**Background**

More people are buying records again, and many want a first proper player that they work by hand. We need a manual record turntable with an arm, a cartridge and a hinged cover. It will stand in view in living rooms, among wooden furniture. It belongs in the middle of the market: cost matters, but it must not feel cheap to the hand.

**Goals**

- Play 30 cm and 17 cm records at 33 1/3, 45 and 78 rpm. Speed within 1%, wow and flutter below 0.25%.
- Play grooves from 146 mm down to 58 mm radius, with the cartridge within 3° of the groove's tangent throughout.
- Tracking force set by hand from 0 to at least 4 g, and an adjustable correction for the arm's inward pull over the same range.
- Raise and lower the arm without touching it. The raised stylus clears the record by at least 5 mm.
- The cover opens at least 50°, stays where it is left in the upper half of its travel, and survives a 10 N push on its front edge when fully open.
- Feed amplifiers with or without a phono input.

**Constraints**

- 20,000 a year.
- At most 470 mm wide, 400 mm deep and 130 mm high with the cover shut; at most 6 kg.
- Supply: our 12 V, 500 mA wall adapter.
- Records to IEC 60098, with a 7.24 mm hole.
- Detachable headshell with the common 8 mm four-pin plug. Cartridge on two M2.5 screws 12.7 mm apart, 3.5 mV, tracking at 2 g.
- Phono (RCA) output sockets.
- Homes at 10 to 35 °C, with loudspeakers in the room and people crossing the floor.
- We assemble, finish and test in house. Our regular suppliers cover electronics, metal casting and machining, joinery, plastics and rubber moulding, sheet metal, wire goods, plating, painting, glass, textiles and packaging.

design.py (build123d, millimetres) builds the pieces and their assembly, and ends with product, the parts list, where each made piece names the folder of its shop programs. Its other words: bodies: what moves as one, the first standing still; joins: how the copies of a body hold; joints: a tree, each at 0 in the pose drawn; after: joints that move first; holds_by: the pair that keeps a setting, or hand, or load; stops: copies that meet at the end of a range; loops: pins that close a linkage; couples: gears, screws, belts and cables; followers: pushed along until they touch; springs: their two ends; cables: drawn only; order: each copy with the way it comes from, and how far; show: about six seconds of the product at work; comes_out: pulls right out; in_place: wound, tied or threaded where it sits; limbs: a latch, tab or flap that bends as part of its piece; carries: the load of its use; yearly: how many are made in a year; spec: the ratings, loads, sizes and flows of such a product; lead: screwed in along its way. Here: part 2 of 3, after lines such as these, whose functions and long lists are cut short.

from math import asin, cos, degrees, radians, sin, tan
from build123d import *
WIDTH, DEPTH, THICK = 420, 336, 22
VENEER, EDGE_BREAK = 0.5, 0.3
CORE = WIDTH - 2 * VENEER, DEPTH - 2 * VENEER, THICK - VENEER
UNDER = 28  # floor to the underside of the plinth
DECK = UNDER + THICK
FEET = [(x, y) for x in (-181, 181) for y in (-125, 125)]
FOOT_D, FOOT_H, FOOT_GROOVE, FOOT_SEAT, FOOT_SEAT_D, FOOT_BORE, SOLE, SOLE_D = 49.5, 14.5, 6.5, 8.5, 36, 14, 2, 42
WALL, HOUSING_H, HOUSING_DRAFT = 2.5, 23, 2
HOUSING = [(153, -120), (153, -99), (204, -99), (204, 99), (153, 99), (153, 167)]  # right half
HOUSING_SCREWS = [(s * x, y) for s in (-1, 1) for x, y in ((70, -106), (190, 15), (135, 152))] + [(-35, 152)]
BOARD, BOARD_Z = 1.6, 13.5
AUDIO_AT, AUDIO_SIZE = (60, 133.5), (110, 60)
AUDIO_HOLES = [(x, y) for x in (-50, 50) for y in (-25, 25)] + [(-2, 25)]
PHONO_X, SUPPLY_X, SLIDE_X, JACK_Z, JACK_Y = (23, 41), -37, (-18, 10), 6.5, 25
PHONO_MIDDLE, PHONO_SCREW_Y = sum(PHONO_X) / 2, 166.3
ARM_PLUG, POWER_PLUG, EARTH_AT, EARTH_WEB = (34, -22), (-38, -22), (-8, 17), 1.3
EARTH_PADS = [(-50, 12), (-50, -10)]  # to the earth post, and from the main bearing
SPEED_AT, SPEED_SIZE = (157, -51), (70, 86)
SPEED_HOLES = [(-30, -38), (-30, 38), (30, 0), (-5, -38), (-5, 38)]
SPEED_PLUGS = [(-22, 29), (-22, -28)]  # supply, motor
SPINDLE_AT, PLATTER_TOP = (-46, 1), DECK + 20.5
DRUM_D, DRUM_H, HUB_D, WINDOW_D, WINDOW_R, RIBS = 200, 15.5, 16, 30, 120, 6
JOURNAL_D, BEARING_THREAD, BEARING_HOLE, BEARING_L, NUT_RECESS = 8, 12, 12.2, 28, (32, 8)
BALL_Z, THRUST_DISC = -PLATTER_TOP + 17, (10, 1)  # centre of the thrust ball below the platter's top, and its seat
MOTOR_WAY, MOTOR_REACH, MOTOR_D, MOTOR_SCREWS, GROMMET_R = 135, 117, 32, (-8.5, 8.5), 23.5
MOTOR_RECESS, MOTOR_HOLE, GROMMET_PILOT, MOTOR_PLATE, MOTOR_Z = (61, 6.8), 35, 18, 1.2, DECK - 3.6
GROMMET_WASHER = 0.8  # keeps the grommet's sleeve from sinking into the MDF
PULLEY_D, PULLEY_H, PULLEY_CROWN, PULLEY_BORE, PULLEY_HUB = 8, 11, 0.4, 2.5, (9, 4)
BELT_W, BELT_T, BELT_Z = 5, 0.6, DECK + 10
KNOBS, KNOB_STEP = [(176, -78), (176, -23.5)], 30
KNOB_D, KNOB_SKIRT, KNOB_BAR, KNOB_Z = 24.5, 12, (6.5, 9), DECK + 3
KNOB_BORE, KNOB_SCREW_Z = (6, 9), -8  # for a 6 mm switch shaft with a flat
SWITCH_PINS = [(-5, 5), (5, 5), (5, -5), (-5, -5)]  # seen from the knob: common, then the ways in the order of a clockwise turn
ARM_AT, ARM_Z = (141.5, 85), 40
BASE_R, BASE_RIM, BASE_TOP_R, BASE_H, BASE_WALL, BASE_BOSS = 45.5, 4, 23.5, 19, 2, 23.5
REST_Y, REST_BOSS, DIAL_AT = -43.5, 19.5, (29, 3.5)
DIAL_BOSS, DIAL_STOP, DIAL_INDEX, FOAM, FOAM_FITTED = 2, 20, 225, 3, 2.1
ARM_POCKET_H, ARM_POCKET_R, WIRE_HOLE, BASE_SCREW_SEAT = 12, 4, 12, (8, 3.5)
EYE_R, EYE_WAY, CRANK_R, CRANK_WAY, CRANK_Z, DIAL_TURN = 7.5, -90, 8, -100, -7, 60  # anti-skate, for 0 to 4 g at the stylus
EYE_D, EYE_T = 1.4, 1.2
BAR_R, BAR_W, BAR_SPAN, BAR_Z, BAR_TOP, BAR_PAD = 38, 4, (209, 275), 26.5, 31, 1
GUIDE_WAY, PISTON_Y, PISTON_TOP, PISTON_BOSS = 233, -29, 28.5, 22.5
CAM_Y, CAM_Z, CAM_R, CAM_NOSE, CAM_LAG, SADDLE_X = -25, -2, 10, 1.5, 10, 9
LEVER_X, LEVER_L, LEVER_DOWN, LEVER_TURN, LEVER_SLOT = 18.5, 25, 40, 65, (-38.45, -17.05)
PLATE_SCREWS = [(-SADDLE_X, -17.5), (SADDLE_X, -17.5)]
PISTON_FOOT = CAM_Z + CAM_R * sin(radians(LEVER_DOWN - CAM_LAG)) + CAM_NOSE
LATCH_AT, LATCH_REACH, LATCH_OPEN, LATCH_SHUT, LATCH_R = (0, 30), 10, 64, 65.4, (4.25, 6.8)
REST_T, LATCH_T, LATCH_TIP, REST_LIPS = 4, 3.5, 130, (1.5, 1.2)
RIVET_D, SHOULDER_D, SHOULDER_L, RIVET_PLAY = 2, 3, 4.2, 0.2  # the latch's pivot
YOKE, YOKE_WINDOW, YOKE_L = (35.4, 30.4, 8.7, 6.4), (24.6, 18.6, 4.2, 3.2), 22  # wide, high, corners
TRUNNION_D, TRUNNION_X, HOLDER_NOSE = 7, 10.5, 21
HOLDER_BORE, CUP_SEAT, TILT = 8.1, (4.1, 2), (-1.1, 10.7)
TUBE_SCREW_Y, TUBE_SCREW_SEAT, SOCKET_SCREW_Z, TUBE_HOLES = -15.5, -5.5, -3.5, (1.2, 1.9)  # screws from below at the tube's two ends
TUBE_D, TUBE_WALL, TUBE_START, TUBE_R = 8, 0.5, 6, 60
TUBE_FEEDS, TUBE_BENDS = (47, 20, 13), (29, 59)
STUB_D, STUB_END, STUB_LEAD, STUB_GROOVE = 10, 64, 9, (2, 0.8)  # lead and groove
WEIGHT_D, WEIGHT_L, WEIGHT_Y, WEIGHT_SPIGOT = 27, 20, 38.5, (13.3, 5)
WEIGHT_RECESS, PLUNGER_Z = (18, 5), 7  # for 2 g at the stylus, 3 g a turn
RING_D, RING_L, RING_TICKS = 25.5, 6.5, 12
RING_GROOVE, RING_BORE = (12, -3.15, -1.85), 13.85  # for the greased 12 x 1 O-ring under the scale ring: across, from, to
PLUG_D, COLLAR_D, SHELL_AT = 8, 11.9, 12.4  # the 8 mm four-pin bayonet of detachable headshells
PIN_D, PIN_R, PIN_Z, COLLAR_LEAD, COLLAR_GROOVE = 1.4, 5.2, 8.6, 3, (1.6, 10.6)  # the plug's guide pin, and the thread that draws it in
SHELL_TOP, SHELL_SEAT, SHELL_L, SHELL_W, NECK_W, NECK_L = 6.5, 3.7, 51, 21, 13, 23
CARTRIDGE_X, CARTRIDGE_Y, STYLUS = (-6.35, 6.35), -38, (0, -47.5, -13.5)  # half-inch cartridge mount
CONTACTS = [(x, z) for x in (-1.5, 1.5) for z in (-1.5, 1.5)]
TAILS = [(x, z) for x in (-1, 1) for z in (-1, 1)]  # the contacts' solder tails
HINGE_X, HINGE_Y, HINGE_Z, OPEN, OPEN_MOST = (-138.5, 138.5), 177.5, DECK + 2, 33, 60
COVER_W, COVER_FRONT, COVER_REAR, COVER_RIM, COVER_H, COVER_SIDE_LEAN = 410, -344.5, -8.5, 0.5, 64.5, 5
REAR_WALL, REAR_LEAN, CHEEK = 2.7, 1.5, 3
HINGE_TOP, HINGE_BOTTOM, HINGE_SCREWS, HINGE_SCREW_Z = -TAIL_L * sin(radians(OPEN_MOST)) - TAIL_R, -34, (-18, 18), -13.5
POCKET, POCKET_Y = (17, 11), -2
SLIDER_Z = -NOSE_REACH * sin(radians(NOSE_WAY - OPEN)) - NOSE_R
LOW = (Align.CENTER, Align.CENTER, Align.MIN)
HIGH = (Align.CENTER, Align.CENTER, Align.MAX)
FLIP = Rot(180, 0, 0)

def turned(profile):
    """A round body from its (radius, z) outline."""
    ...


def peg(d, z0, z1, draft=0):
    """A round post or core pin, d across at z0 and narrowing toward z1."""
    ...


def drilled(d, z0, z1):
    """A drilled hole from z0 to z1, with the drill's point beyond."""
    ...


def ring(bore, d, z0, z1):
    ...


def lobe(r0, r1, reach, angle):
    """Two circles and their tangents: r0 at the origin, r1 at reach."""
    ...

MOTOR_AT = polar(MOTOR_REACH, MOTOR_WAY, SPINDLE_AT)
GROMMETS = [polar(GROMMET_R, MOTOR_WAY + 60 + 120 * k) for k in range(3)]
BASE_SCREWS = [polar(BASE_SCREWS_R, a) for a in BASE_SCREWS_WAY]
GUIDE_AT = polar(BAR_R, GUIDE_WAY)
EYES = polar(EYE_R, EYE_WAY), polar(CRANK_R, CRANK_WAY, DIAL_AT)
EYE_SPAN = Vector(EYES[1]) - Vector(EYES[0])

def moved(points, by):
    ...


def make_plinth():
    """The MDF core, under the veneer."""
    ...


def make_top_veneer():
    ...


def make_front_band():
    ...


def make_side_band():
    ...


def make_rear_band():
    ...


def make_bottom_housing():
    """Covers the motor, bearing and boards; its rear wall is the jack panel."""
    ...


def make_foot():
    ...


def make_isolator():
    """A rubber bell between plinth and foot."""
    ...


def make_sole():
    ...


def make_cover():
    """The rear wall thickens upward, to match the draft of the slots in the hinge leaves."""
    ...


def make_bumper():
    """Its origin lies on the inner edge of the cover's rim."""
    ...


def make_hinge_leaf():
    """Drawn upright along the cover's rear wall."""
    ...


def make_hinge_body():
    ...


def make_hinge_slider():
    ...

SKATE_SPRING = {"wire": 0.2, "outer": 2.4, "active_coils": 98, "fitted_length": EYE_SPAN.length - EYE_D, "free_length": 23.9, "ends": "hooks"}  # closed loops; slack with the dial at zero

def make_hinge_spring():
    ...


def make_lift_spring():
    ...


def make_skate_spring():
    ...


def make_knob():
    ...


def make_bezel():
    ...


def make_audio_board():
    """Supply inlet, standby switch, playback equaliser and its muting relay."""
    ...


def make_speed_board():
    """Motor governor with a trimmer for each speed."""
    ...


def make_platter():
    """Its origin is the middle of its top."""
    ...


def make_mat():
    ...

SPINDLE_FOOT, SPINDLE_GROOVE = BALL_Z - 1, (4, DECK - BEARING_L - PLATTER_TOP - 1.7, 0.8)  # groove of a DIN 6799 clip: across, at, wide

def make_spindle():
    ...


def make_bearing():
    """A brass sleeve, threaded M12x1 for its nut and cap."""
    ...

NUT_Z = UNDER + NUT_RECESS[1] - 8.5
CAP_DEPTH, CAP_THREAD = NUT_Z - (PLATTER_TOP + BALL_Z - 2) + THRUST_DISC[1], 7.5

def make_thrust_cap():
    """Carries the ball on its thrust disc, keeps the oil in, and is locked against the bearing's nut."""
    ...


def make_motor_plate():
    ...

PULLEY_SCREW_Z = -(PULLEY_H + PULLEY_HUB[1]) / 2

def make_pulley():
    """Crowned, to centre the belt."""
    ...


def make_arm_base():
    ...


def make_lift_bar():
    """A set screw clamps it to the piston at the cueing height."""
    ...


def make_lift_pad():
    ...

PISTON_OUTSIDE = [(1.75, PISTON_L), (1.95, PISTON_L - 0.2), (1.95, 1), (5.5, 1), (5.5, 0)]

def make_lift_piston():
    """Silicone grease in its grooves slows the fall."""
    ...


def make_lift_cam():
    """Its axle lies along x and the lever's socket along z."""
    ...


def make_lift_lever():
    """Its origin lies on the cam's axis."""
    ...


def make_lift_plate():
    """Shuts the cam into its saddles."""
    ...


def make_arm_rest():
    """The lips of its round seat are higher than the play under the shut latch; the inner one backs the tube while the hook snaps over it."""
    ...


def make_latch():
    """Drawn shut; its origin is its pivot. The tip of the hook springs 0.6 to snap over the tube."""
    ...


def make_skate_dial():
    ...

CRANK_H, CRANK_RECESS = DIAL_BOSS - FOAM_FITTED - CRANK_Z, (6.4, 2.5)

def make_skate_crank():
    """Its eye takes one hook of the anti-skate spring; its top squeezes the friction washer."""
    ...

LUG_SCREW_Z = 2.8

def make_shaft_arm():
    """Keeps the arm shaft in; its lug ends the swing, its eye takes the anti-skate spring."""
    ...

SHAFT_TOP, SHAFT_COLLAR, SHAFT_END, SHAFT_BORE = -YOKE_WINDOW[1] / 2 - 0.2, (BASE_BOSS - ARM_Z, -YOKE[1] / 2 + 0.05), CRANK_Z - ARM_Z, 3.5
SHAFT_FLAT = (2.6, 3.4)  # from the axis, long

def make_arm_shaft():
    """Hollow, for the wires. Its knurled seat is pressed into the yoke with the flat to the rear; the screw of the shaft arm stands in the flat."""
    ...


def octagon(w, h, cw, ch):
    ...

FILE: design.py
def yoke_blank():
    with BuildPart() as blank:
        with BuildSketch(Plane.XZ.offset(-YOKE_L / 2)) as outside:
            Polygon(*octagon(*YOKE), align=None)
            fillet(outside.vertices(), 2.5)
        extrude(amount=YOKE_L, taper=1)
        with BuildSketch(Plane.XZ.offset(-YOKE_L / 2)) as window:
            Polygon(*octagon(*YOKE_WINDOW), align=None)
            fillet(window.vertices(), 2.5)
        extrude(amount=YOKE_L, taper=1.8, mode=Mode.SUBTRACT)
        chamfer(blank.faces().sort_by(Axis.Y)[0].outer_wire().edges(), 0.5)
    return blank.part


def make_yoke():
    with BuildPart() as yoke:
        add(yoke_blank())
        add(peg(6, 0, -YOKE[1]), mode=Mode.SUBTRACT)
        with Locations(Rot(0, 90, 0)):
            Hole(1.5)  # M3, for the pivot screws
    return yoke.part

def holder_blank():
    with BuildPart() as blank:
        with Locations(Rot(90, 0, 0)):
            add(turned([(0, -YOKE_L / 2), (6.3, -YOKE_L / 2), (6.7, 0), (6.4, 13), (5.6, HOLDER_NOSE - 0.5), (5.1, HOLDER_NOSE), (0, HOLDER_NOSE)]))
        with Locations(Rot(0, 90, 0)):
            add(turned([(0, -TRUNNION_X), (2.9, -TRUNNION_X), (TRUNNION_D / 2, 0.6 - TRUNNION_X), (TRUNNION_D / 2, TRUNNION_X - 0.6), (2.9, TRUNNION_X), (0, TRUNNION_X)]))
        with Locations((0, TUBE_SCREW_Y + 3, TUBE_SCREW_SEAT)):  # seat of the tube screw's nut
            Box(TUBE_D, HOLDER_NOSE, 2, align=(Align.CENTER, Align.MAX, Align.MAX), mode=Mode.SUBTRACT)
    return blank.part


def make_holder():
    with BuildPart() as holder:
        add(holder_blank())
        with Locations(Rot(90, 0, 0)):
            Hole(HOLDER_BORE / 2)
        with Locations(Rot(0, 90, 0), Rot(0, -90, 0)):
            add(drilled(CUP_SEAT[0], TRUNNION_X, TRUNNION_X - CUP_SEAT[1]), mode=Mode.SUBTRACT)  # seats of the pivot cups
        add(peg(3, 0, -8), mode=Mode.SUBTRACT)  # for the wires
        with Locations((0, TUBE_SCREW_Y)):
            add(peg(2, 0, -TUBE_D), mode=Mode.SUBTRACT)  # M2
    return holder.part


def tube_path():
    with BuildLine() as path:
        run = Line((0, -TUBE_START), (0, -TUBE_START - TUBE_FEEDS[0]))
        for angle, feed in zip((TUBE_BENDS[0], -TUBE_BENDS[1]), TUBE_FEEDS[1:]):
            bend = JernArc(run @ 1, run % 1, TUBE_R, angle)
            run = Line(bend @ 1, bend @ 1 + (bend % 1) * feed)
    return path.wire()


TUBE_END = Pos(tube_path() @ 1) * Rot(0, 0, TUBE_BENDS[0] - TUBE_BENDS[1])
TUBE_SCREWS = [Pos(0, TUBE_SCREW_Y), TUBE_END * Pos(0, -SOCKET_SCREW_Z)]


def make_tube():
    """A pointed screw in its rear hole fixes its depth and roll in the holder; the front hole leaves the socket's screw play to level the headshell before the bond sets."""
    with BuildPart() as tube:
        with BuildSketch(Plane.XZ.offset(TUBE_START)):
            Circle(TUBE_D / 2)
            Circle(TUBE_D / 2 - TUBE_WALL, mode=Mode.SUBTRACT)
        sweep(path=tube_path())
        for place, d in zip(TUBE_SCREWS, TUBE_HOLES):
            add(place * peg(d, 0, -TUBE_D), mode=Mode.SUBTRACT)
    return tube.part


STUB_OUTSIDE = [(STUB_D / 2 - 0.5, STUB_END), (STUB_D / 2 - 0.03, STUB_END - 0.5), (STUB_D / 2 - 0.03, YOKE_L / 2), (TUBE_D / 2 - 0.01, YOKE_L / 2), (TUBE_D / 2 - 0.01, 3)]
STUB_TURNS = 4
STUB_HELIX_AT = WEIGHT_Y + PLUNGER_Z - 1.5 * STUB_LEAD  # where the groove begins, on top


def make_stub():
    """Along z. The weight's plunger runs in its helical groove."""
    w, depth = STUB_GROOVE
    r = STUB_D / 2 - depth
    with BuildPart(mode=Mode.PRIVATE) as turn:
        with BuildSketch(Plane.XZ), Locations((r + 1, 0)):
            Rectangle(2, w)
        sweep(path=Helix(STUB_LEAD, STUB_LEAD, r, mode=Mode.PRIVATE), is_frenet=True)
    with BuildPart() as stub:
        add(turned([(0, STUB_END), *STUB_OUTSIDE, (0, STUB_OUTSIDE[-1][1])]))
        for k in range(STUB_TURNS):
            add(Pos(0, 0, STUB_HELIX_AT + k * STUB_LEAD) * turn.part, mode=Mode.SUBTRACT)
        add(turned([(0, STUB_END), (1, STUB_END), (0, STUB_END - 1.7)]), mode=Mode.SUBTRACT)  # centre hole
        add(ring(2 * r - 0.2, STUB_D, STUB_HELIX_AT - 2, STUB_HELIX_AT + 2), mode=Mode.SUBTRACT)  # run-out
    return stub.part


WEIGHT_OUTSIDE = [(WEIGHT_SPIGOT[0] / 2 - 0.3, -WEIGHT_SPIGOT[1]), (WEIGHT_SPIGOT[0] / 2, 0.5 - WEIGHT_SPIGOT[1]), (WEIGHT_SPIGOT[0] / 2, 0), (WEIGHT_D / 2 - 0.6, 0), (WEIGHT_D / 2, 0.6), (WEIGHT_D / 2, WEIGHT_L - 0.6), (WEIGHT_D / 2 - 0.6, WEIGHT_L)]


def make_counterweight():
    """Along z."""
    with BuildPart() as weight:
        add(turned([(STUB_D / 2, -WEIGHT_SPIGOT[1]), *WEIGHT_OUTSIDE, (STUB_D / 2, WEIGHT_L)]))
        add(peg(WEIGHT_RECESS[0], WEIGHT_L, WEIGHT_L - WEIGHT_RECESS[1]), mode=Mode.SUBTRACT)
        add(ring(RING_GROOVE[0], WEIGHT_D, *RING_GROOVE[1:]), mode=Mode.SUBTRACT)
        with Locations(Pos(0, 0, PLUNGER_Z) * Rot(0, -90, 0)):
            add(peg(4, 0, WEIGHT_D), mode=Mode.SUBTRACT)  # M4, for the spring plunger
    return weight.part


def make_scale_ring():
    """Its lip clicks over an O-ring on the weight, on which it is turned to zero; a tick is a quarter gram."""
    r, lip, bore = RING_D / 2, WEIGHT_SPIGOT[0] / 2 + 0.08, RING_BORE / 2
    with BuildPart() as scale_ring:
        add(turned([(bore, 2), (lip, 1.9), (lip, 0.4), (bore + 0.2, 0), (bore + 1.6, 0), (bore + 1.7, RING_L - 2), (r - 1.9, RING_L - 2), (r - 1.8, 0), (r, 0), (r - 0.2, RING_L - 0.8), (r - 1, RING_L), (bore + 0.07, RING_L)]))
        with Locations((0, 0, RING_L)), PolarLocations(bore + 2.4, RING_TICKS):
            Box(3, 0.6, 0.6, mode=Mode.SUBTRACT)
    return scale_ring.part


SOCKET_D, SOCKET_SHOULDER, SOCKET_NOSE, SOCKET_SLOT, SOCKET_FLOOR, SOCKET_BORE = 9.1, 1.1, 11.3, (1.5, 3), 2, 5
PLUG_SEAT, INSERT_BORE, PLUG_FLAT = 4.5, 7, 3.1
SOCKET_INSIDE = [(PLUG_D / 2, SOCKET_NOSE), (PLUG_D / 2, PLUG_SEAT), (INSERT_BORE / 2, PLUG_SEAT), (INSERT_BORE / 2, SOCKET_FLOOR), (SOCKET_BORE / 2, SOCKET_FLOOR)]
SOCKET_FRONT = [(SOCKET_D / 2 - 0.15, SOCKET_NOSE), (SOCKET_D / 2, SOCKET_NOSE - 0.15), (SOCKET_D / 2, SOCKET_SHOULDER)]
SOCKET_TAIL = [(TUBE_D / 2 - TUBE_WALL - 0.08, SOCKET_SHOULDER), (TUBE_D / 2 - TUBE_WALL - 0.08, -7)]


def make_socket():
    """Along z, from the tube's end. Its tail is bonded in the tube; its slot keys the plug's pin and the contact insert."""
    with BuildPart() as socket:
        add(turned([*SOCKET_INSIDE[::-1], *SOCKET_FRONT, *SOCKET_TAIL, (SOCKET_BORE / 2, SOCKET_TAIL[-1][1])]))
        with BuildSketch(Plane.XZ.offset(-SOCKET_D / 2)):
            SlotCenterPoint((0, SOCKET_NOSE), (0, SOCKET_SLOT[1]), SOCKET_SLOT[0])
        extrude(amount=1.4, mode=Mode.SUBTRACT)
        with Locations(Pos(0, 0, SOCKET_SCREW_Z) * Rot(90, 0, 0)):
            add(peg(1.6, 0, TUBE_D), mode=Mode.SUBTRACT)  # M1.6
    return socket.part


COLLAR_REAR, COLLAR_FRONT, COLLAR_BORE, COLLAR_LIP_BORE, COLLAR_LINE = 0.1, 11.4, 9.2, 7, (11.5, 2.7, 3.2)
COLLAR_OUTSIDE = [(COLLAR_D / 2 - 0.3, COLLAR_FRONT), (COLLAR_D / 2, COLLAR_FRONT - 0.3), (COLLAR_D / 2, COLLAR_REAR + 0.3), (COLLAR_D / 2 - 0.3, COLLAR_REAR)]
COLLAR_INSIDE = [(COLLAR_BORE / 2, COLLAR_FRONT), (COLLAR_BORE / 2, SOCKET_SHOULDER), (COLLAR_LIP_BORE / 2, SOCKET_SHOULDER)]
COLLAR_HELIX_AT = PIN_Z + PIN_D / 2 - COLLAR_GROOVE[0] / 2 + 0.01 - 1.25 * COLLAR_LEAD  # where the thread begins, along +x
COLLAR_RELIEF = (COLLAR_GROOVE[1] + 0.1, COLLAR_HELIX_AT - 1, COLLAR_HELIX_AT + 1)


def make_collar():
    """Along z. Its lip is caught between the tube and the socket's shoulder; its thread takes the plug's pin and draws it home."""
    w, d = COLLAR_GROOVE
    with BuildPart(mode=Mode.PRIVATE) as turn:
        with BuildSketch(Plane.XZ), Locations((d / 2 - 0.6, 0)):
            Rectangle(1.2, w)
        sweep(path=Helix(COLLAR_LEAD, COLLAR_LEAD, d / 2, mode=Mode.PRIVATE), is_frenet=True)
    with BuildPart() as collar:
        add(turned([*COLLAR_OUTSIDE, (COLLAR_LIP_BORE / 2, COLLAR_REAR), *COLLAR_INSIDE[::-1]]))
        for k in range(3):
            add(Pos(0, 0, COLLAR_HELIX_AT + k * COLLAR_LEAD) * turn.part, mode=Mode.SUBTRACT)
        add(peg(*COLLAR_RELIEF), mode=Mode.SUBTRACT)
        add(ring(COLLAR_LINE[0], COLLAR_D + 1, *COLLAR_LINE[1:]), mode=Mode.SUBTRACT)
    return collar.part


FINGER_ARCH, FINGER_Y, FINGER_W = [(SHELL_W / 2 - 1, SHELL_SEAT), (20, 6.8), (28.5, SHELL_SEAT)], -29, 3
SHELL_BLOCK, SHELL_BORE = 7, 7


def headshell_blank():
    w, n = SHELL_W / 2, NECK_W / 2
    with BuildPart() as shell:
        with BuildSketch(Plane.XY.offset(SHELL_SEAT)) as plan:
            half = [(w - 0.3, -SHELL_L), (w, -NECK_L - 3), (n, -NECK_L), (n, 0)]
            Polygon(*half, *[(-x, y) for x, y in half[::-1]], align=None)
            fillet(plan.vertices().filter_by_position(Axis.Y, -SHELL_L, -1), 1.5)
        extrude(amount=SHELL_TOP - SHELL_SEAT, taper=2)
        with BuildSketch(Plane.YZ):  # the nose falls away
            Polygon((-SHELL_L - 1, SHELL_TOP - 1.2), (-SHELL_L + 7, SHELL_TOP), (-SHELL_L - 1, SHELL_TOP), align=None)
        extrude(amount=w, both=True, mode=Mode.SUBTRACT)
        with BuildPart(mode=Mode.PRIVATE) as cheeks:
            with BuildSketch(Plane.XY.offset(SHELL_SEAT)):
                Rectangle(NECK_W, NECK_L - 2, align=(Align.CENTER, Align.MAX))
            extrude(amount=-SHELL_TOP - SHELL_SEAT, taper=1.5)
            split(bisect_by=Plane((0, -SHELL_BLOCK, -SHELL_TOP), z_dir=(0, 0.8, 1)))
        add(cheeks.part)
        with BuildSketch(Plane.XY.offset(-SHELL_TOP)), Locations((0, -SHELL_BLOCK + 0.5)):
            Rectangle(NECK_W - 3, NECK_L - 6, align=(Align.CENTER, Align.MAX))
        extrude(amount=2 * SHELL_TOP - 1.6, taper=3, mode=Mode.SUBTRACT)
        with BuildSketch(Plane.XZ.offset(-FINGER_Y)):
            with BuildLine():
                under = ThreePointArc(*FINGER_ARCH)
                over = ThreePointArc(*[(x - 0.1 * k, z + 1.6) for k, (x, z) in enumerate(FINGER_ARCH)])
                Line(under @ 0, over @ 0)
                Line(under @ 1, over @ 1)
            make_face()
        extrude(amount=FINGER_W / 2, both=True)
        for depth, length, width in ((1.5, 11.5, 5.5), (SHELL_TOP - SHELL_SEAT, 8.5, 2.9)):
            with BuildSketch(Plane.XY.offset(SHELL_TOP)), Locations(*[(x, CARTRIDGE_Y) for x in CARTRIDGE_X]):
                SlotOverall(length, width, rotation=90)
            extrude(amount=-depth, taper=2, mode=Mode.SUBTRACT)
    return shell.part


def make_headshell():
    """Its origin lies on the plug's axis, at the rear face."""
    with BuildPart() as shell:
        add(headshell_blank())
        with Locations(Rot(90, 0, 0)):
            add(peg(SHELL_BORE, 0, SHELL_BLOCK + 1), mode=Mode.SUBTRACT)
        with Locations((0, -SHELL_BLOCK / 2)):
            add(peg(2, 0, -SHELL_TOP), mode=Mode.SUBTRACT)  # M2, for the set screw on the plug's flat
    return shell.part


# ---------------------------------------------------------------- bought parts

HEADS = {1.6: (3.2, 1.3), 2.5: (5, 2.1), 2.9: (5.5, 2.4), 3: (5.6, 2.4), 4.2: (8, 3.5)}

def make_screw(d, length):
    """Pan head, cross recess; the tapping sizes are pointed."""
    (across, high), point = HEADS[d], 0.8 * d if d in (2.9, 4.2) else 0.12 * d
    with BuildPart() as screw:
        add(turned([(0, -length), (d / 2 - min(point, 0.4 * d), -length), (d / 2, point - length), (d / 2, 0), (across / 2, 0), (across / 2, high / 2), (0.3 * across, high), (0, high)]))
        with Locations((0, 0, high)), PolarLocations(0, 2, angular_range=180):
            Box(across / 2, d / 5, high, mode=Mode.SUBTRACT)
    return screw.part


def make_set_screw(d, length, tip, point):
    with BuildPart() as screw:
        add(turned([(0, -length), (tip / 2, -length), (d / 2, point - length), (d / 2, 0), (0, 0)]))
        with BuildSketch():
            RegularPolygon(d / 4, 6, major_radius=False)
        extrude(amount=-d / 2, mode=Mode.SUBTRACT)
    return screw.part


def make_nut(d, flats, high):
    with BuildPart() as nut:
        with BuildSketch():
            RegularPolygon(flats / 2, 6, major_radius=False)
            Circle(d / 2, mode=Mode.SUBTRACT)
        extrude(amount=high)
    return nut.part


def make_clip():
    with BuildPart() as clip:
        add(ring(4, 9, 0, 0.7))
        Box(3.3, 5, 2, align=(Align.CENTER, Align.MIN, Align.CENTER), mode=Mode.SUBTRACT)
    return clip.part


def make_rivet():
    """As set: its shoulder stands on the arm rest and leaves latch and wave washer their room; its hollow tail is rolled over behind the rest."""
    with BuildPart() as rivet:
        add(turned([(0, SHOULDER_L + 1), (1.7, SHOULDER_L + 0.7), (2.5, SHOULDER_L), (0, SHOULDER_L)]))
        add(peg(SHOULDER_D, 0, SHOULDER_L))
        add(peg(RIVET_D, 0, -REST_T))
        add(peg(3.2, -REST_T, -REST_T - 0.5, 30))
        add(peg(1.4, 1 - REST_T, -REST_T - 0.5), mode=Mode.SUBTRACT)
    return rivet.part


def make_motor():
    with BuildPart() as motor:
        add(turned([(0, -25), (MOTOR_D / 2, -25), (MOTOR_D / 2, 0), (3.5, 0), (3.5, 2), (1.27, 2), (1.27, -20), (0, -20)]))
        with Locations(*[(x, 0) for x in MOTOR_SCREWS]):
            add(peg(2.5, 0, -4), mode=Mode.SUBTRACT)
            with Locations((0, 0, -25)):
                Box(2, 0.5, 3, align=HIGH)
    return motor.part


def make_belt():
    with BuildPart() as belt:
        with BuildSketch():
            add(lobe(DRUM_D / 2 + BELT_T, PULLEY_D / 2 + BELT_T, MOTOR_REACH, MOTOR_WAY))
            add(lobe(DRUM_D / 2, PULLEY_D / 2, MOTOR_REACH, MOTOR_WAY), mode=Mode.SUBTRACT)
        extrude(amount=BELT_W / 2, both=True)
    return belt.part


def make_switch():
    with BuildPart() as switch:
        add(turned([(0, 0), (9, 0), (9, 10), (4.5, 10), (4.5, 12), (3.02, 12), (3.02, 2), (0, 2)]))
        with Locations(*SWITCH_PINS):
            add(peg(1, 0, -3))
    return switch.part


def make_switch_shaft():
    with BuildPart() as shaft:
        add(peg(5.96, 2, 21.5))
        with Locations((0, 4.5, 13)):
            Box(6, 6, 9, align=LOW, mode=Mode.SUBTRACT)
    return shaft.part


def make_phono_socket():
    """Two IEC 60603-14 phono sockets, 8.3 across, in a block that takes a screw."""
    with BuildPart() as socket:
        Box(PHONO_X[1] - PHONO_X[0] + 10, 10, 12, align=LOW)
        with Locations(Pos(0, 0, JACK_Z) * Rot(-90, 0, 0)):
            add(peg(2.3, 5, -4), mode=Mode.SUBTRACT)
            with Locations(*[(x - PHONO_MIDDLE, 0) for x in PHONO_X]):
                add(ring(3.2, 8.3, 5, 17))
    return socket.part


def make_plug():
    """Along z, from the tube's end."""
    with BuildPart() as plug:
        add(peg(PLUG_D - 0.06, PLUG_SEAT, SHELL_AT))
        add(peg(SHELL_BORE - 0.05, SHELL_AT, SHELL_AT + SHELL_BLOCK))
        with Locations((0, -PLUG_FLAT, SHELL_AT + 1)):
            Box(SHELL_BORE, 1, SHELL_BLOCK, align=(Align.CENTER, Align.MAX, Align.MIN), mode=Mode.SUBTRACT)
        with Locations(*CONTACTS):
            add(peg(1.2, 4, SHELL_AT + SHELL_BLOCK + 3))
        with Locations(Pos(0, 0, PIN_Z) * Rot(-90, 0, 0)):
            add(peg(PIN_D, 0, PIN_R))
    return plug.part


def make_contacts():
    with BuildPart() as insert:
        add(peg(INSERT_BORE - 0.1, SOCKET_FLOOR, 3.6))
        with Locations((0, 3.4, SOCKET_SLOT[1] - 0.2)):  # key
            Box(SOCKET_SLOT[0] - 0.1, 1.8, 0.8, align=LOW)
        with Locations(*CONTACTS):
            add(peg(0.7, 3, 4))
        with Locations(*TAILS):
            add(peg(0.7, -0.5, 3))
    return insert.part


def make_cartridge():
    """In the headshell's frame."""
    with BuildPart() as cartridge:
        with BuildSketch(Plane.YZ):
            Polygon((-27, SHELL_SEAT), (-44, SHELL_SEAT), (-48.5, -7), (-37, -7), (-37, -10.5), (-27, -9), align=None)
        extrude(amount=5.3, both=True)
        with Locations(*[(x, CARTRIDGE_Y, SHELL_SEAT) for x in CARTRIDGE_X]):
            Box(5.4, 8, 2 * SHELL_TOP + 4, align=HIGH, mode=Mode.SUBTRACT)
            Box(5.4, 8, 3.5, align=HIGH)
            Hole(1.35)
        with Locations(*[Pos(x, -27, z - 3) * Rot(-90, 0, 0) for x, z in CONTACTS]):
            add(peg(1.2, 0, 4))
        with Locations((0, -43)):
            add(peg(3, -7, -3), mode=Mode.SUBTRACT)
    return cartridge.part


def make_stylus():
    """Carrier, cantilever and diamond, in the headshell's frame."""
    with BuildPart() as stylus:
        with BuildSketch(Plane.YZ):
            Polygon((-37, -7), (-49, -7), (-49, -12), (-37, -10.5), align=None)
        extrude(amount=5.5, both=True)
        with Locations((0, -43)):
            add(peg(3.02, -7, -3))
        with Locations((0, -47, -12)):
            Box(3, 6, 3, mode=Mode.SUBTRACT)
        with Locations(Pos(STYLUS) * Pos(0, 0, 0.7) * Rot(-68, 0, 0)):
            add(peg(0.6, -0.4, 6))
        with Locations(STYLUS):
            add(turned([(0, 0), (0.2, 0.6), (0, 0.6)]))
    return stylus.part


# ---------------------------------------------------------------- places

PLATTER = Pos(*SPINDLE_AT, PLATTER_TOP)
MOTOR = Pos(*MOTOR_AT, MOTOR_Z)
BANDS = [Rot(0, 0, 90 * k) * Pos(0, -CORE[1 - k % 2] / 2, UNDER + CORE[2] / 2) * Rot(90, 0, 0) for k in range(4)]  # front, right, rear, left
MOUNTS = [Pos(*p, DECK - MOTOR_RECESS[1] + GROMMET_WASHER) for p in moved(GROMMETS, MOTOR_AT)]
KNOB_PLACES = [Pos(*p, 0) * Rot(0, 0, a) for p, a in zip(KNOBS, (KNOB_STEP, 0))]
AUDIO, SPEED = Pos(*AUDIO_AT, BOARD_Z), Pos(*SPEED_AT, UNDER) * FLIP
EARTH = Pos(EARTH_AT[0], HOUSING[-1][1], UNDER) * Rot(HOUSING_DRAFT * -1, 0, 0) * Pos(0, -WALL, EARTH_AT[1] - UNDER) * Rot(90, 0, 0)
PHONO_SCREW = Pos(AUDIO_AT[0] + PHONO_MIDDLE, PHONO_SCREW_Y, BOARD_Z + BOARD + JACK_Z) * Rot(-90, 0, 0)
BASE = Pos(*ARM_AT, DECK)
ARM = BASE * Pos(0, 0, ARM_Z)
REARWARD = ARM * Rot(-90, 0, 0) * Rot(0, 0, -90)  # z to the rear, x up
HEAD = ARM * TUBE_END
FORWARD, SHELL = HEAD * Rot(90, 0, 0), HEAD * Pos(0, -SHELL_AT, 0)
CAM = BASE * Pos(0, CAM_Y, CAM_Z) * Rot(90 - LEVER_DOWN, 0, 0)
LATCH = BASE * Pos(LATCH_AT[0], REST_Y - REST_T / 2, LATCH_AT[1]) * Rot(90, 0, 0) * Rot(0, 0, -LATCH_OPEN)
DIAL = BASE * Pos(*DIAL_AT, 0)
HOOKS = [(BASE * Pos(*p, CRANK_Z - SKATE_SPRING["outer"] / 2)).position + EYE_SPAN.normalized() * side * EYE_D / 2 for p, side in zip(EYES, (1, -1))]
HINGES = [Pos(x, HINGE_Y, HINGE_Z) for x in HINGE_X]
LID = Pos(0, HINGE_Y, HINGE_Z) * Rot(-OPEN, 0, 0)

if __name__ == "__main__":
    foot, isolator, sole, knob, bezel, bumper = make_foot(), make_isolator(), make_sole(), make_knob(), make_bezel(), make_bumper()
    hinge_body, leaf, slider, hinge_spring = make_hinge_body(), make_hinge_leaf(), make_hinge_slider(), make_hinge_spring()
    screw_13, screw_8, set_screw = make_screw(2.9, 13), make_screw(2.9, 8), make_set_screw(3, 10, 2.3, 0.36)
    grommet = turned([(2, 0), (4.5, 0), (4.5, 2.4), (3, 2.4), (3, 3.6), (4.5, 3.6), (4.5, 6), (2, 6)])
    assembly = Compound(children=[
        Pos(0, 0, UNDER) * make_plinth(),  # Plinth-1
        Pos(0, 0, DECK - VENEER) * make_top_veneer(),  # Top veneer-1
        BANDS[0] * make_front_band(),  # Front band-1
        BANDS[2] * make_rear_band(),  # Rear band-1
        *[p * make_side_band() for p in BANDS[1::2]],  # Side band
        Pos(0, 0, UNDER) * make_bottom_housing(),  # Bottom housing-1
        *[Pos(*p, UNDER - WALL) * FLIP * screw_13 for p in HOUSING_SCREWS],  # Housing screw
        *[Pos(*p, UNDER) * isolator for p in FEET],  # Isolator
        *[Pos(*p, SOLE) * foot for p in FEET],  # Foot
        *[Pos(*p, 0) * sole for p in FEET],  # Sole
        *[Pos(*p, UNDER - 4.5) * turned([(2.2, 0), (5.5, 0), (5.5, 1), (3, 1), (3, 4.5), (2.2, 4.5)]) for p in FEET],  # Foot sleeve
        *[Pos(*p, UNDER - 4.5) * FLIP * make_screw(4.2, 16) for p in FEET],  # Foot screw
        AUDIO * make_audio_board(),  # Audio board-1
        *[AUDIO * Pos(*p, BOARD) * screw_8 for p in AUDIO_HOLES],  # Audio board screw
        AUDIO * Pos(PHONO_MIDDLE, JACK_Y, BOARD) * make_phono_socket(),  # Phono socket-1
        PHONO_SCREW * make_screw(2.9, 9.5),  # Phono screw-1
        EARTH * make_screw(3, 12),  # Earth screw-1
        EARTH * Pos(0, 0, -EARTH_WEB) * FLIP * make_nut(3, 5.5, 2.4),  # Earth nut-1
        EARTH * Pos(0, 0, -EARTH_WEB - 2.4) * FLIP * turned([(1.5, 0), (3, 0), (3, 3.9), (6, 3.9), (6, 6.9), (1.5, 6.9)]),  # Earth thumb nut-1
        SPEED * make_speed_board(),  # Speed board-1
        *[Pos(*p, UNDER - BOARD) * FLIP * screw_13 for p in moved(SPEED_HOLES, SPEED_AT)],  # Speed board screw
        Pos(*KNOBS[0], UNDER) * make_switch(),  # Start switch-1
        KNOB_PLACES[0] * Pos(0, 0, UNDER) * make_switch_shaft(),  # Start switch shaft-1
        Pos(*KNOBS[1], UNDER) * make_switch(),  # Speed switch-1
        KNOB_PLACES[1] * Pos(0, 0, UNDER) * make_switch_shaft(),  # Speed switch shaft-1
        *[p * Pos(0, 0, KNOB_Z) * knob for p in KNOB_PLACES],  # Knob
        *[p * Pos(0, 11.5, KNOB_Z + KNOB_SCREW_Z) * Rot(-90, 0, 0) * set_screw for p in KNOB_PLACES],  # Knob screw
        *[Pos(*p, DECK) * bezel for p in KNOBS],  # Bezel
        PLATTER * make_platter(),  # Platter-1
        PLATTER * make_mat(),  # Mat-1
        PLATTER * make_spindle(),  # Spindle-1
        PLATTER * Pos(0, 0, BALL_Z) * Sphere(2),  # Thrust ball-1
        PLATTER * Pos(0, 0, SPINDLE_GROOVE[1] + 0.05) * make_clip(),  # Spindle clip-1
        Pos(*SPINDLE_AT, DECK) * make_bearing(),  # Bearing-1
        Pos(*SPINDLE_AT, NUT_Z + 6) * ring(13, 24, 0, 2.5),  # Bearing washer-1
        Pos(*SPINDLE_AT, NUT_Z) * make_nut(12, 18, 6),  # Bearing nut-1
        Pos(*SPINDLE_AT, NUT_Z) * make_thrust_cap(),  # Thrust cap-1
        Pos(*SPINDLE_AT, NUT_Z - CAP_DEPTH) * peg(THRUST_DISC[0], 0, THRUST_DISC[1]),  # Thrust disc-1
        MOTOR * make_motor(),  # Motor-1
        MOTOR * peg(2.5, -20, BELT_Z + 4 - MOTOR_Z),  # Motor shaft-1
        MOTOR * make_motor_plate(),  # Motor plate-1
        *[MOTOR * Pos(x, 0, MOTOR_PLATE) * make_screw(2.5, 4) for x in MOTOR_SCREWS],  # Motor screw
        *[p * ring(3.2, 9, -GROMMET_WASHER, 0) for p in MOUNTS],  # Grommet washer
        *[p * grommet for p in MOUNTS],  # Grommet
        *[p * turned([(1.55, 0), (2, 0), (2, 6), (4, 6), (4, 6.5), (1.55, 6.5)]) for p in MOUNTS],  # Grommet sleeve
        *[p * Pos(0, 0, 6.5) * make_screw(2.9, 16) for p in MOUNTS],  # Grommet screw
        Pos(*MOTOR_AT, BELT_Z) * make_pulley(),  # Pulley-1
        Pos(*MOTOR_AT, BELT_Z + PULLEY_SCREW_Z) * Rot(0, 90, 0) * Pos(0, 0, PULLEY_BORE / 2 + 3) * make_set_screw(2, 3, 1.5, 0.24),  # Pulley screw-1
        Pos(*SPINDLE_AT, BELT_Z) * make_belt(),  # Belt-1
        BASE * make_arm_base(),  # Arm base-1
        *[BASE * Pos(*p, BASE_SCREW_SEAT[1] - THICK) * FLIP * make_screw(2.9, 25) for p in BASE_SCREWS],  # Base screw
        *[BASE * Pos(0, 0, z) * ring(8.3, 13, 0, 5) for z in (0, BASE_BOSS - 5)],  # Outer ring
        *[BASE * Pos(0, 0, z) * ring(6, 8.2, 0, 5) for z in (0, BASE_BOSS - 5)],  # Inner ring
        ARM * make_arm_shaft(),  # Arm shaft-1
        BASE * Pos(0, 0, CRANK_Z) * make_shaft_arm(),  # Shaft arm-1
        BASE * Pos(0, SHAFT_FLAT[0] + 10, CRANK_Z + LUG_SCREW_Z) * Rot(-90, 0, 0) * set_screw,  # Shaft arm screw-1
        ARM * make_yoke(),  # Yoke-1
        *[ARM * Rot(0, a, 0) * Pos(0, 0, TRUNNION_X + 6.7) * make_set_screw(3, 8, 0.3, 2.3) for a in (-90, 90)],  # Pivot screw
        *[ARM * Rot(0, a, 0) * Pos(0, 0, TRUNNION_X) * turned([(0, -2), (2, -2), (2, 0), (0.93, 0), (0, -1.6)]) for a in (-90, 90)],  # Pivot cup
        ARM * make_holder(),  # Holder-1
        ARM * make_tube(),  # Tube-1
        ARM * Pos(0, TUBE_SCREW_Y, -TUBE_D / 2 - 3.6) * FLIP * make_set_screw(2, 4, 0.4, 0.8),  # Tube screw-1
        ARM * Pos(0, TUBE_SCREW_Y, TUBE_SCREW_SEAT) * FLIP * make_nut(2, 4, 1.6),  # Tube nut-1
        REARWARD * make_stub(),  # Stub-1
        REARWARD * Pos(0, 0, WEIGHT_Y) * make_counterweight(),  # Counterweight-1
        REARWARD * Pos(0, 0, WEIGHT_Y) * FLIP * make_scale_ring(),  # Scale ring-1
        REARWARD * Pos(0, 0, WEIGHT_Y + sum(RING_GROOVE[1:]) / 2) * Torus(RING_GROOVE[0] / 2 + 0.5, 0.5),  # Scale friction ring-1
        REARWARD * Pos(0, 0, WEIGHT_Y + PLUNGER_Z) * Rot(0, -90, 0) * turned([(0, 4.2), (0.85, 4.2), (0.85, 5.4), (2, 5.4), (2, 13), (0, 13)]),  # Plunger-1
        FORWARD * make_socket(),  # Socket-1
        ARM * TUBE_SCREWS[1] * Pos(0, 0, -TUBE_D / 2) * FLIP * make_screw(1.6, 2),  # Socket screw-1
        FORWARD * make_contacts(),  # Contact insert-1
        FORWARD * make_collar(),  # Collar-1
        FORWARD * make_plug(),  # Plug-1
        SHELL * Pos(0, -SHELL_BLOCK / 2, -PLUG_FLAT - 3) * FLIP * make_set_screw(2, 3, 1.5, 0.24),  # Plug screw-1
        SHELL * make_headshell(),  # Headshell-1
        SHELL * make_cartridge(),  # Cartridge-1
        SHELL * make_stylus(),  # Stylus-1
        *[SHELL * Pos(x, CARTRIDGE_Y, SHELL_TOP - 1.5) * make_screw(2.5, 8) for x in CARTRIDGE_X],  # Cartridge screw
        *[SHELL * Pos(x, CARTRIDGE_Y, SHELL_SEAT - 5.5) * Rot(0, 0, 30) * make_nut(2.5, 5, 2) for x in CARTRIDGE_X],  # Cartridge nut
        CAM * make_lift_cam(),  # Lift cam-1
        CAM * Pos(LEVER_X, 0, 0) * make_lift_lever(),  # Lift lever-1
        BASE * Pos(0, 0, CAM_Z - 3.1) * make_lift_plate(),  # Lift plate-1

        *[BASE * Pos(*p, CAM_Z - 3.1) * FLIP * make_screw(2.9, 9.5) for p in PLATE_SCREWS],  # Lift plate screw
        BASE * Pos(0, PISTON_Y, PISTON_FOOT) * make_lift_piston(),  # Lift piston-1
        BASE * Pos(0, PISTON_Y, PISTON_FOOT + 1) * make_lift_spring(),  # Lift spring-1
        BASE * make_lift_bar(),  # Lift bar-1
        BASE * Pos(0, 0, BAR_TOP) * make_lift_pad(),  # Lift pad-1
        BASE * Pos(PISTON_OUTSIDE[1][0] + 4, PISTON_Y, BAR_Z) * Rot(0, 90, 0) * make_set_screw(2, 4, 1.5, 0.24),  # Lift bar screw-1
        BASE * Pos(*GUIDE_AT, BAR_TOP - 20.5) * peg(2, 0, 20),  # Guide pin-1
        BASE * Pos(*GUIDE_AT, BASE_H + 0.5) * turned([(1.25, -3), (1.75, -3), (1.75, 0), (2.5, 0), (2.5, 1), (1.25, 1)]),  # Guide bush-1
        BASE * Pos(0, REST_Y, 0) * make_arm_rest(),  # Arm rest-1
        LATCH * make_latch(),  # Latch-1
        LATCH * ring(SHOULDER_D + RIVET_PLAY, 6, LATCH_T, SHOULDER_L),  # Latch washer-1
        LATCH * make_rivet(),  # Latch rivet-1
        DIAL * Pos(0, 0, BASE_H) * make_skate_dial(),  # Skate dial-1
        DIAL * Pos(0, 0, DIAL_BOSS - FOAM_FITTED / 2) * ring(7.5, 11, -FOAM / 2, FOAM / 2),  # Friction washer-1
        DIAL * Pos(0, 0, CRANK_Z) * make_skate_crank(),  # Skate crank-1
        DIAL * Pos(0, 0, CRANK_Z + CRANK_RECESS[1]) * FLIP * make_screw(2.9, 9.5),  # Crank screw-1
        Plane(HOOKS[0], z_dir=HOOKS[1] - HOOKS[0]).location * make_skate_spring(),  # Skate spring-1
        *[p * hinge_body for p in HINGES],  # Hinge body
        *[p * Pos(x, DEPTH / 2 + 3 - HINGE_Y, HINGE_SCREW_Z) * Rot(-90, 0, 0) * make_screw(2.9, 16) for p in HINGES for x in HINGE_SCREWS],  # Hinge screw
        *[p * Pos(0, POCKET_Y, HINGE_BOTTOM + 2) * hinge_spring for p in HINGES],  # Hinge spring
        *[p * Pos(0, POCKET_Y, SLIDER_Z) * slider for p in HINGES],  # Hinge slider
        *[p * Rot(REAR_LEAN - OPEN, 0, 0) * leaf for p in HINGES],  # Hinge leaf
        *[p * Rot(0, 90, 0) * Pos(0, 0, -14) * peg(3, 0, 28) for p in HINGES],  # Hinge pin
        LID * make_cover(),  # Cover-1
        *[LID * Pos(s * (COVER_W / 2 - WALL), COVER_FRONT + 7.5, COVER_RIM) * Rot(0, 0, 90 - 90 * s) * bumper for s in (-1, 1)],  # Bumper
    ])


def at(place, *point):
    return list((place * Pos(*point)).position)


def copies(name, count):
    return [f"{name}-{k + 1}" for k in range(count)]


def made(folder, material, finish, **more):
    return {"folder": folder, "material": material, "finish": finish, **more}


def bought(name, finish, material, **more):
    return {"bought": name, "finish": finish, "material": material, **more}


def thread(male, d, pitch, start, end):
    return {"male": male, "d": d, "pitch": pitch, "from": list(start), "to": list(end)}


def put(names, way, travel):
    return {"put": [names] if isinstance(names, str) else names, "from": list(way), "travel": travel}


def wire(colour, d, *through):
    return {"d": d, "finish": f"{colour} plastic", "through": [list(point) for point in through]}


def pin(place, plug, k, count):
    """Way k of a 2 mm header on a board."""
    return at(place, plug[0] + 2 * k - count + 1, plug[1], BOARD + 2)


UP, DOWN, FRONT, REAR, LEFT, RIGHT = (0, 0, 1), (0, 0, -1), (0, -1, 0), (0, 1, 0), (-1, 0, 0), (1, 0, 0)
AHEAD = list(Plane(FORWARD).z_dir)
BACK = [-v for v in AHEAD]
SILVER, BLACK = "#c9cacc paint", "black plastic"
SUPPLY_PLUG, MOTOR_PLUG = [(x, -y) for x, y in SPEED_PLUGS]


def arm_wire(k, colour):
    """From a contact in the socket through tube and shaft to the audio board."""
    (dx, dz), path = CONTACTS[k], tube_path()
    inside = [("arm", at(ARM * Pos(path @ t), dx / 2, 0, dz / 2), list(-(path % t))) for t in (0.9, 0.75, 0.6, 0.45, 0.3, 0.05)]
    return wire(colour, 0.4, ("arm", at(FORWARD, *TAILS[k], -0.5), BACK), *inside, ("arm", at(ARM, dx / 3, dz / 3, -5), DOWN), ("yoke", at(ARM, dx / 3, dz / 3, SHAFT_END), DOWN),
                ("frame", at(BASE, dx, dz, -THICK), DOWN), ("frame", at(AUDIO, ARM_PLUG[0] + 2 * k + 6, ARM_PLUG[1] - 4, 12), LEFT), ("frame", pin(AUDIO, ARM_PLUG, k, 5), DOWN))


COLOURS = ("blue", "white", "green", "red")
CABLES = [arm_wire(k, colour) for k, colour in enumerate(COLOURS)]
CABLES += [wire(colour, 0.8, ("head", at(SHELL, x, -23, z - 3), BACK), ("head", at(SHELL, x, -SHELL_BLOCK - 3, z), BACK)) for (x, z), colour in zip(CONTACTS, COLOURS)]
CABLES += [wire("black", 0.4, ("arm", at(ARM, 0, TUBE_SCREW_Y + 2, TUBE_SCREW_SEAT - 1.3), REAR), ("yoke", at(ARM, 0, 0, SHAFT_TOP), DOWN), ("yoke", at(ARM, 0, 0, SHAFT_END), DOWN),  # the arm's earth, from the nut of the tube screw
                ("frame", at(BASE, 0, 0, -THICK), DOWN), ("frame", at(AUDIO, ARM_PLUG[0] + 14, ARM_PLUG[1] - 4, 12), LEFT), ("frame", pin(AUDIO, ARM_PLUG, 4, 5), DOWN))]
for k, colour in enumerate(("red", "black")):
    CABLES += [wire(colour, 1.2, ("frame", pin(AUDIO, POWER_PLUG, k, 2), UP), ("frame", [45, 90 - 3 * k, 20], FRONT), ("frame", [110, 0 - 3 * k, 14], RIGHT), ("frame", pin(SPEED, SUPPLY_PLUG, k, 2), UP)),
               wire(colour, 1.2, ("frame", at(MOTOR, MOTOR_SCREWS[k], 0, -27), FRONT), ("frame", [-90, 30 - 3 * k, 14], RIGHT), ("frame", [90, -70 - 3 * k, 12], RIGHT), ("frame", pin(SPEED, MOTOR_PLUG, k, 2), UP))]
CABLES += [wire("black", 1.2, ("frame", at(EARTH, 0, 0, 2.4), FRONT), ("frame", at(AUDIO, *EARTH_PADS[0], BOARD), DOWN)),
           wire("black", 1.2, ("frame", [SPINDLE_AT[0] + 11, SPINDLE_AT[1], NUT_Z + 6], DOWN), ("frame", [-20, 30, 19], REAR), ("frame", at(AUDIO, -55, -20, 9), REAR), ("frame", at(AUDIO, *EARTH_PADS[1], BOARD), DOWN))]

THREAD_LOCKED = [("Thrust cap-1", "Bearing-1"), ("Pulley screw-1", "Pulley-1"), ("Shaft arm screw-1", "Shaft arm-1"), ("Plunger-1", "Counterweight-1"), ("Socket screw-1", "Socket-1"),
                 *[pair for k in (1, 2) for pair in ((f"Pivot screw-{k}", "Yoke-1"), (f"Motor screw-{k}", "Motor-1"), (f"Knob screw-{k}", f"Knob-{k}"))]]
COLLAR_TURN = 1080  # the pin leaves the thread after 420 degrees, and the hand draws the plug the rest of its way
MOTOR_33 = 4840

product = {
    "name": "Belt-drive turntable",
    "yearly": 20000,
    "pieces": {
        "Plinth": made("plinth", "MDF", "MDF"),
        "Top veneer": made("top_veneer", "walnut", "walnut"),
        "Front band": made("front_band", "walnut", "walnut"),
        "Rear band": made("rear_band", "walnut", "walnut"),
        "Side band": made("side_band", "walnut", "walnut"),
        "Bottom housing": made("bottom_housing", "ABS", BLACK),
        "Isolator": made("isolator", "rubber NR", "black rubber"),
        "Foot": made("foot", "aluminium 6061-T6", "aluminium"),
        "Sole": made("sole", "felt", "black felt"),
        "Audio board": made("audio_board", "FR4", "green plastic"),
        "Speed board": made("speed_board", "FR4", "green plastic"),
        "Knob": made("knob", "aluminium 6061-T6", "aluminium"),
        "Bezel": made("bezel", "ABS", SILVER),
        "Platter": made("platter", "aluminium A380", "aluminium"),
        "Mat": made("mat", "rubber NR", "black rubber"),
        "Spindle": made("spindle", "stainless steel 303", "stainless steel"),
        "Bearing": made("bearing", "brass C360", "brass", threads=[thread(True, 12, 1, (0, 0, -BEARING_L), (0, 0, -12))]),
        "Thrust cap": made("thrust_cap", "PA6", "white plastic", threads=[thread(False, 12, 1, (0, 0, 0), (0, 0, -CAP_THREAD))]),
        "Motor plate": made("motor_plate", "steel DC01", "zinc steel"),
        "Pulley": made("pulley", "brass C360", "brass"),
        "Arm base": made("arm_base", "ABS", SILVER),
        "Arm shaft": made("arm_shaft", "stainless steel 303", "stainless steel"),
        "Shaft arm": made("shaft_arm", "zinc", "zinc"),
        "Yoke": made("yoke", "aluminium A380", SILVER),
        "Holder": made("holder", "aluminium A380", SILVER),
        "Tube": made("tube", "aluminium 6061-T4", "aluminium"),
        "Stub": made("stub", "aluminium 6061-T6", "black anodised aluminium"),
        "Counterweight": made("counterweight", "free-cutting steel 11SMnPb30", "chrome"),
        "Scale ring": made("scale_ring", "ABS", SILVER),
        "Socket": made("socket", "aluminium 6061-T6", "aluminium"),
        "Collar": made("collar", "aluminium 6061-T6", "aluminium"),
        "Headshell": made("headshell", "aluminium A380", SILVER),
        "Lift cam": made("lift_cam", "PA6-GF30", BLACK),
        "Lift lever": made("lift_lever", "zinc", "#2c2c2e paint"),
        "Lift plate": made("lift_plate", "steel DC01", "zinc steel"),
        "Lift piston": made("lift_piston", "brass C360", "brass"),
        "Lift spring": made("lift_spring", "spring steel", "steel"),
        "Lift bar": made("lift_bar", "ABS", BLACK),
        "Lift pad": made("lift_pad", "rubber EPDM", "black rubber"),
        "Arm rest": made("arm_rest", "PA6-GF30", BLACK),
        "Latch": made("latch", "acetal (POM)", BLACK),
        "Skate dial": made("skate_dial", "ABS", SILVER),
        "Skate crank": made("skate_crank", "ABS", BLACK),
        "Skate spring": made("skate_spring", "stainless steel 304", "stainless steel"),
        "Hinge body": made("hinge_body", "PA6-GF30", BLACK),
        "Hinge spring": made("hinge_spring", "spring steel", "steel"),
        "Hinge slider": made("hinge_slider", "acetal (POM)", BLACK),
        "Hinge leaf": made("hinge_leaf", "PA6-GF30", BLACK),
        "Cover": made("cover", "PS", "clear"),
        "Bumper": made("bumper", "rubber EPDM", "black rubber"),
        "Housing screw": {"bought": "TAPPING 2.9x13"},
        "Foot sleeve": bought("flanged spacer 4.4 x 6 x 3.5", "zinc steel", "steel"),
        "Foot screw": {"bought": "TAPPING 4.2x16"},
        "Audio board screw": {"bought": "TAPPING 2.9x8"},
        "Speed board screw": {"bought": "TAPPING 2.9x13"},
        "Phono socket": bought("twin phono (RCA) socket for boards, with fixing hole, gold-plated", "gold", "PA6", grams=7),
        "Phono screw": {"bought": "TAPPING 2.9x9.5"},
        "Earth screw": {"bought": "ISO7045 M3x12"},
        "Earth nut": {"bought": "ISO4032 M3"},
        "Earth thumb nut": {"bought": "DIN466 M3"},
        "Start switch": bought("rotary switch, 2 positions, 60 deg detent, 30 V 0.5 A", BLACK, "PA6", grams=6),
        "Start switch shaft": bought("rotary switch, 2 positions, 60 deg detent, 30 V 0.5 A", "steel", "steel", grams=3),
        "Speed switch": bought("rotary switch, 3 positions, 30 deg detent, 30 V 0.5 A", BLACK, "PA6", grams=6),
        "Speed switch shaft": bought("rotary switch, 3 positions, 30 deg detent, 30 V 0.5 A", "steel", "steel", grams=3),
        "Knob screw": {"bought": "ISO4026 M3x10"},
        "Thrust ball": {"bought": "BALL 4"},
        "Thrust disc": bought("thrust disc 10 x 1, hardened and lapped", "steel", "hardened steel"),
        "Spindle clip": {"bought": "DIN6799 4"},
        "Bearing washer": {"bought": "ISO7089 M12"},
        "Bearing nut": {"bought": "ISO4035 M12x1"},
        "Motor": bought("DC motor 9 V 0.5 W, 2400 rpm, 45 ohm, 32 mm can", "zinc steel", "steel", grams=70, threads=[thread(False, 2.5, 0.45, (x, 0, 0), (x, 0, -4)) for x in MOTOR_SCREWS]),
        "Motor shaft": bought("DC motor 9 V 0.5 W, 2400 rpm, 45 ohm, 32 mm can", "steel", "steel"),
        "Motor screw": {"bought": "ISO7045 M2.5x4"},
        "Pulley screw": {"bought": "ISO4026 M2x3"},
        "Grommet": bought("anti-vibration grommet 4 x 6 x 9", "black rubber", "rubber"),
        "Grommet washer": bought("wide washer 3.2 x 9 x 0.8 (ISO 7093)", "zinc steel", "steel"),
        "Grommet sleeve": bought("flanged spacer 3.1 x 4 x 6", "brass", "brass"),
        "Grommet screw": {"bought": "TAPPING 2.9x16"},
        "Belt": bought("flat rubber belt 5 x 0.6, 600 long, stretched 7%", "black rubber", "rubber"),
        "Base screw": {"bought": "TAPPING 2.9x25"},
        "Outer ring": {"bought": "BEARING 686"},
        "Inner ring": {"bought": "BEARING 686"},
        "Shaft arm screw": {"bought": "ISO4026 M3x10"},
        "Pivot screw": bought("pivot screw M3x8, hardened 60 deg point", "steel", "hardened steel", threads=[thread(True, 3, 0.5, (0, 0, 0), (0, 0, -5.7))]),
        "Pivot cup": bought("pivot ball bearing 4 x 2, for a 60 deg point", "steel", "hardened steel"),
        "Tube screw": bought("set screw M2x4 with cone point (ISO 4027)", "stainless steel", "stainless steel", threads=[thread(True, 2, 0.4, (0, 0, 0), (0, 0, -3.2))]),
        "Tube nut": {"bought": "ISO4032 M2"},
        "Socket screw": {"bought": "ISO7045 M1.6x2"},
        "Plug screw": {"bought": "ISO4026 M2x3"},
        "Plunger": bought("spring plunger M4x8 with pin, 5 N", "steel", "steel", threads=[thread(True, 4, 0.7, (0, 0, 5.4), (0, 0, 13))]),
        "Contact insert": bought("four-pole sprung contact insert for 8 mm headshell plugs, gold-plated", BLACK, "PA6", grams=0.3),
        "Plug": bought("four-pin headshell plug, 8 mm, with guide pin", "#303030 plastic", "aluminium", grams=1.5),
        "Cartridge": bought("moving-magnet cartridge, half-inch mount, 3.5 mV", BLACK, "ABS", grams=5.1),
        "Stylus": bought("stylus for a moving-magnet cartridge, 2 g", "#00b85a plastic", "ABS", grams=0.6),
        "Cartridge screw": {"bought": "ISO7045 M2.5x8"},
        "Cartridge nut": {"bought": "ISO4032 M2.5"},
        "Lift plate screw": {"bought": "TAPPING 2.9x9.5"},
        "Lift bar screw": {"bought": "ISO4026 M2x4"},
        "Guide pin": bought("pin 2 x 20, knurled at one end", "blackened steel", "steel"),
        "Guide bush": bought("flanged bush 2.5 x 3.5 x 4, blackened", "black paint", "brass"),
        "Latch washer": bought("wave spring washer 3.2 x 6, free height 1.3, 5 N at 0.7", "blackened steel", "spring steel"),
        "Latch rivet": bought(f"semi-tubular shoulder rivet {RIVET_D} x {REST_T} grip, shoulder {SHOULDER_D} x {SHOULDER_L}", "blackened steel", "steel", set=True),
        "Friction washer": bought("foam washer 7.5 x 11 x 3", "black foam", "foam"),
        "Scale friction ring": {"bought": "ORING 12x1"},
        "Crank screw": {"bought": "TAPPING 2.9x9.5"},
        "Hinge screw": {"bought": "TAPPING 2.9x16"},
        "Hinge pin": bought("knurled hinge pin 3 x 28", "steel", "steel"),
    },
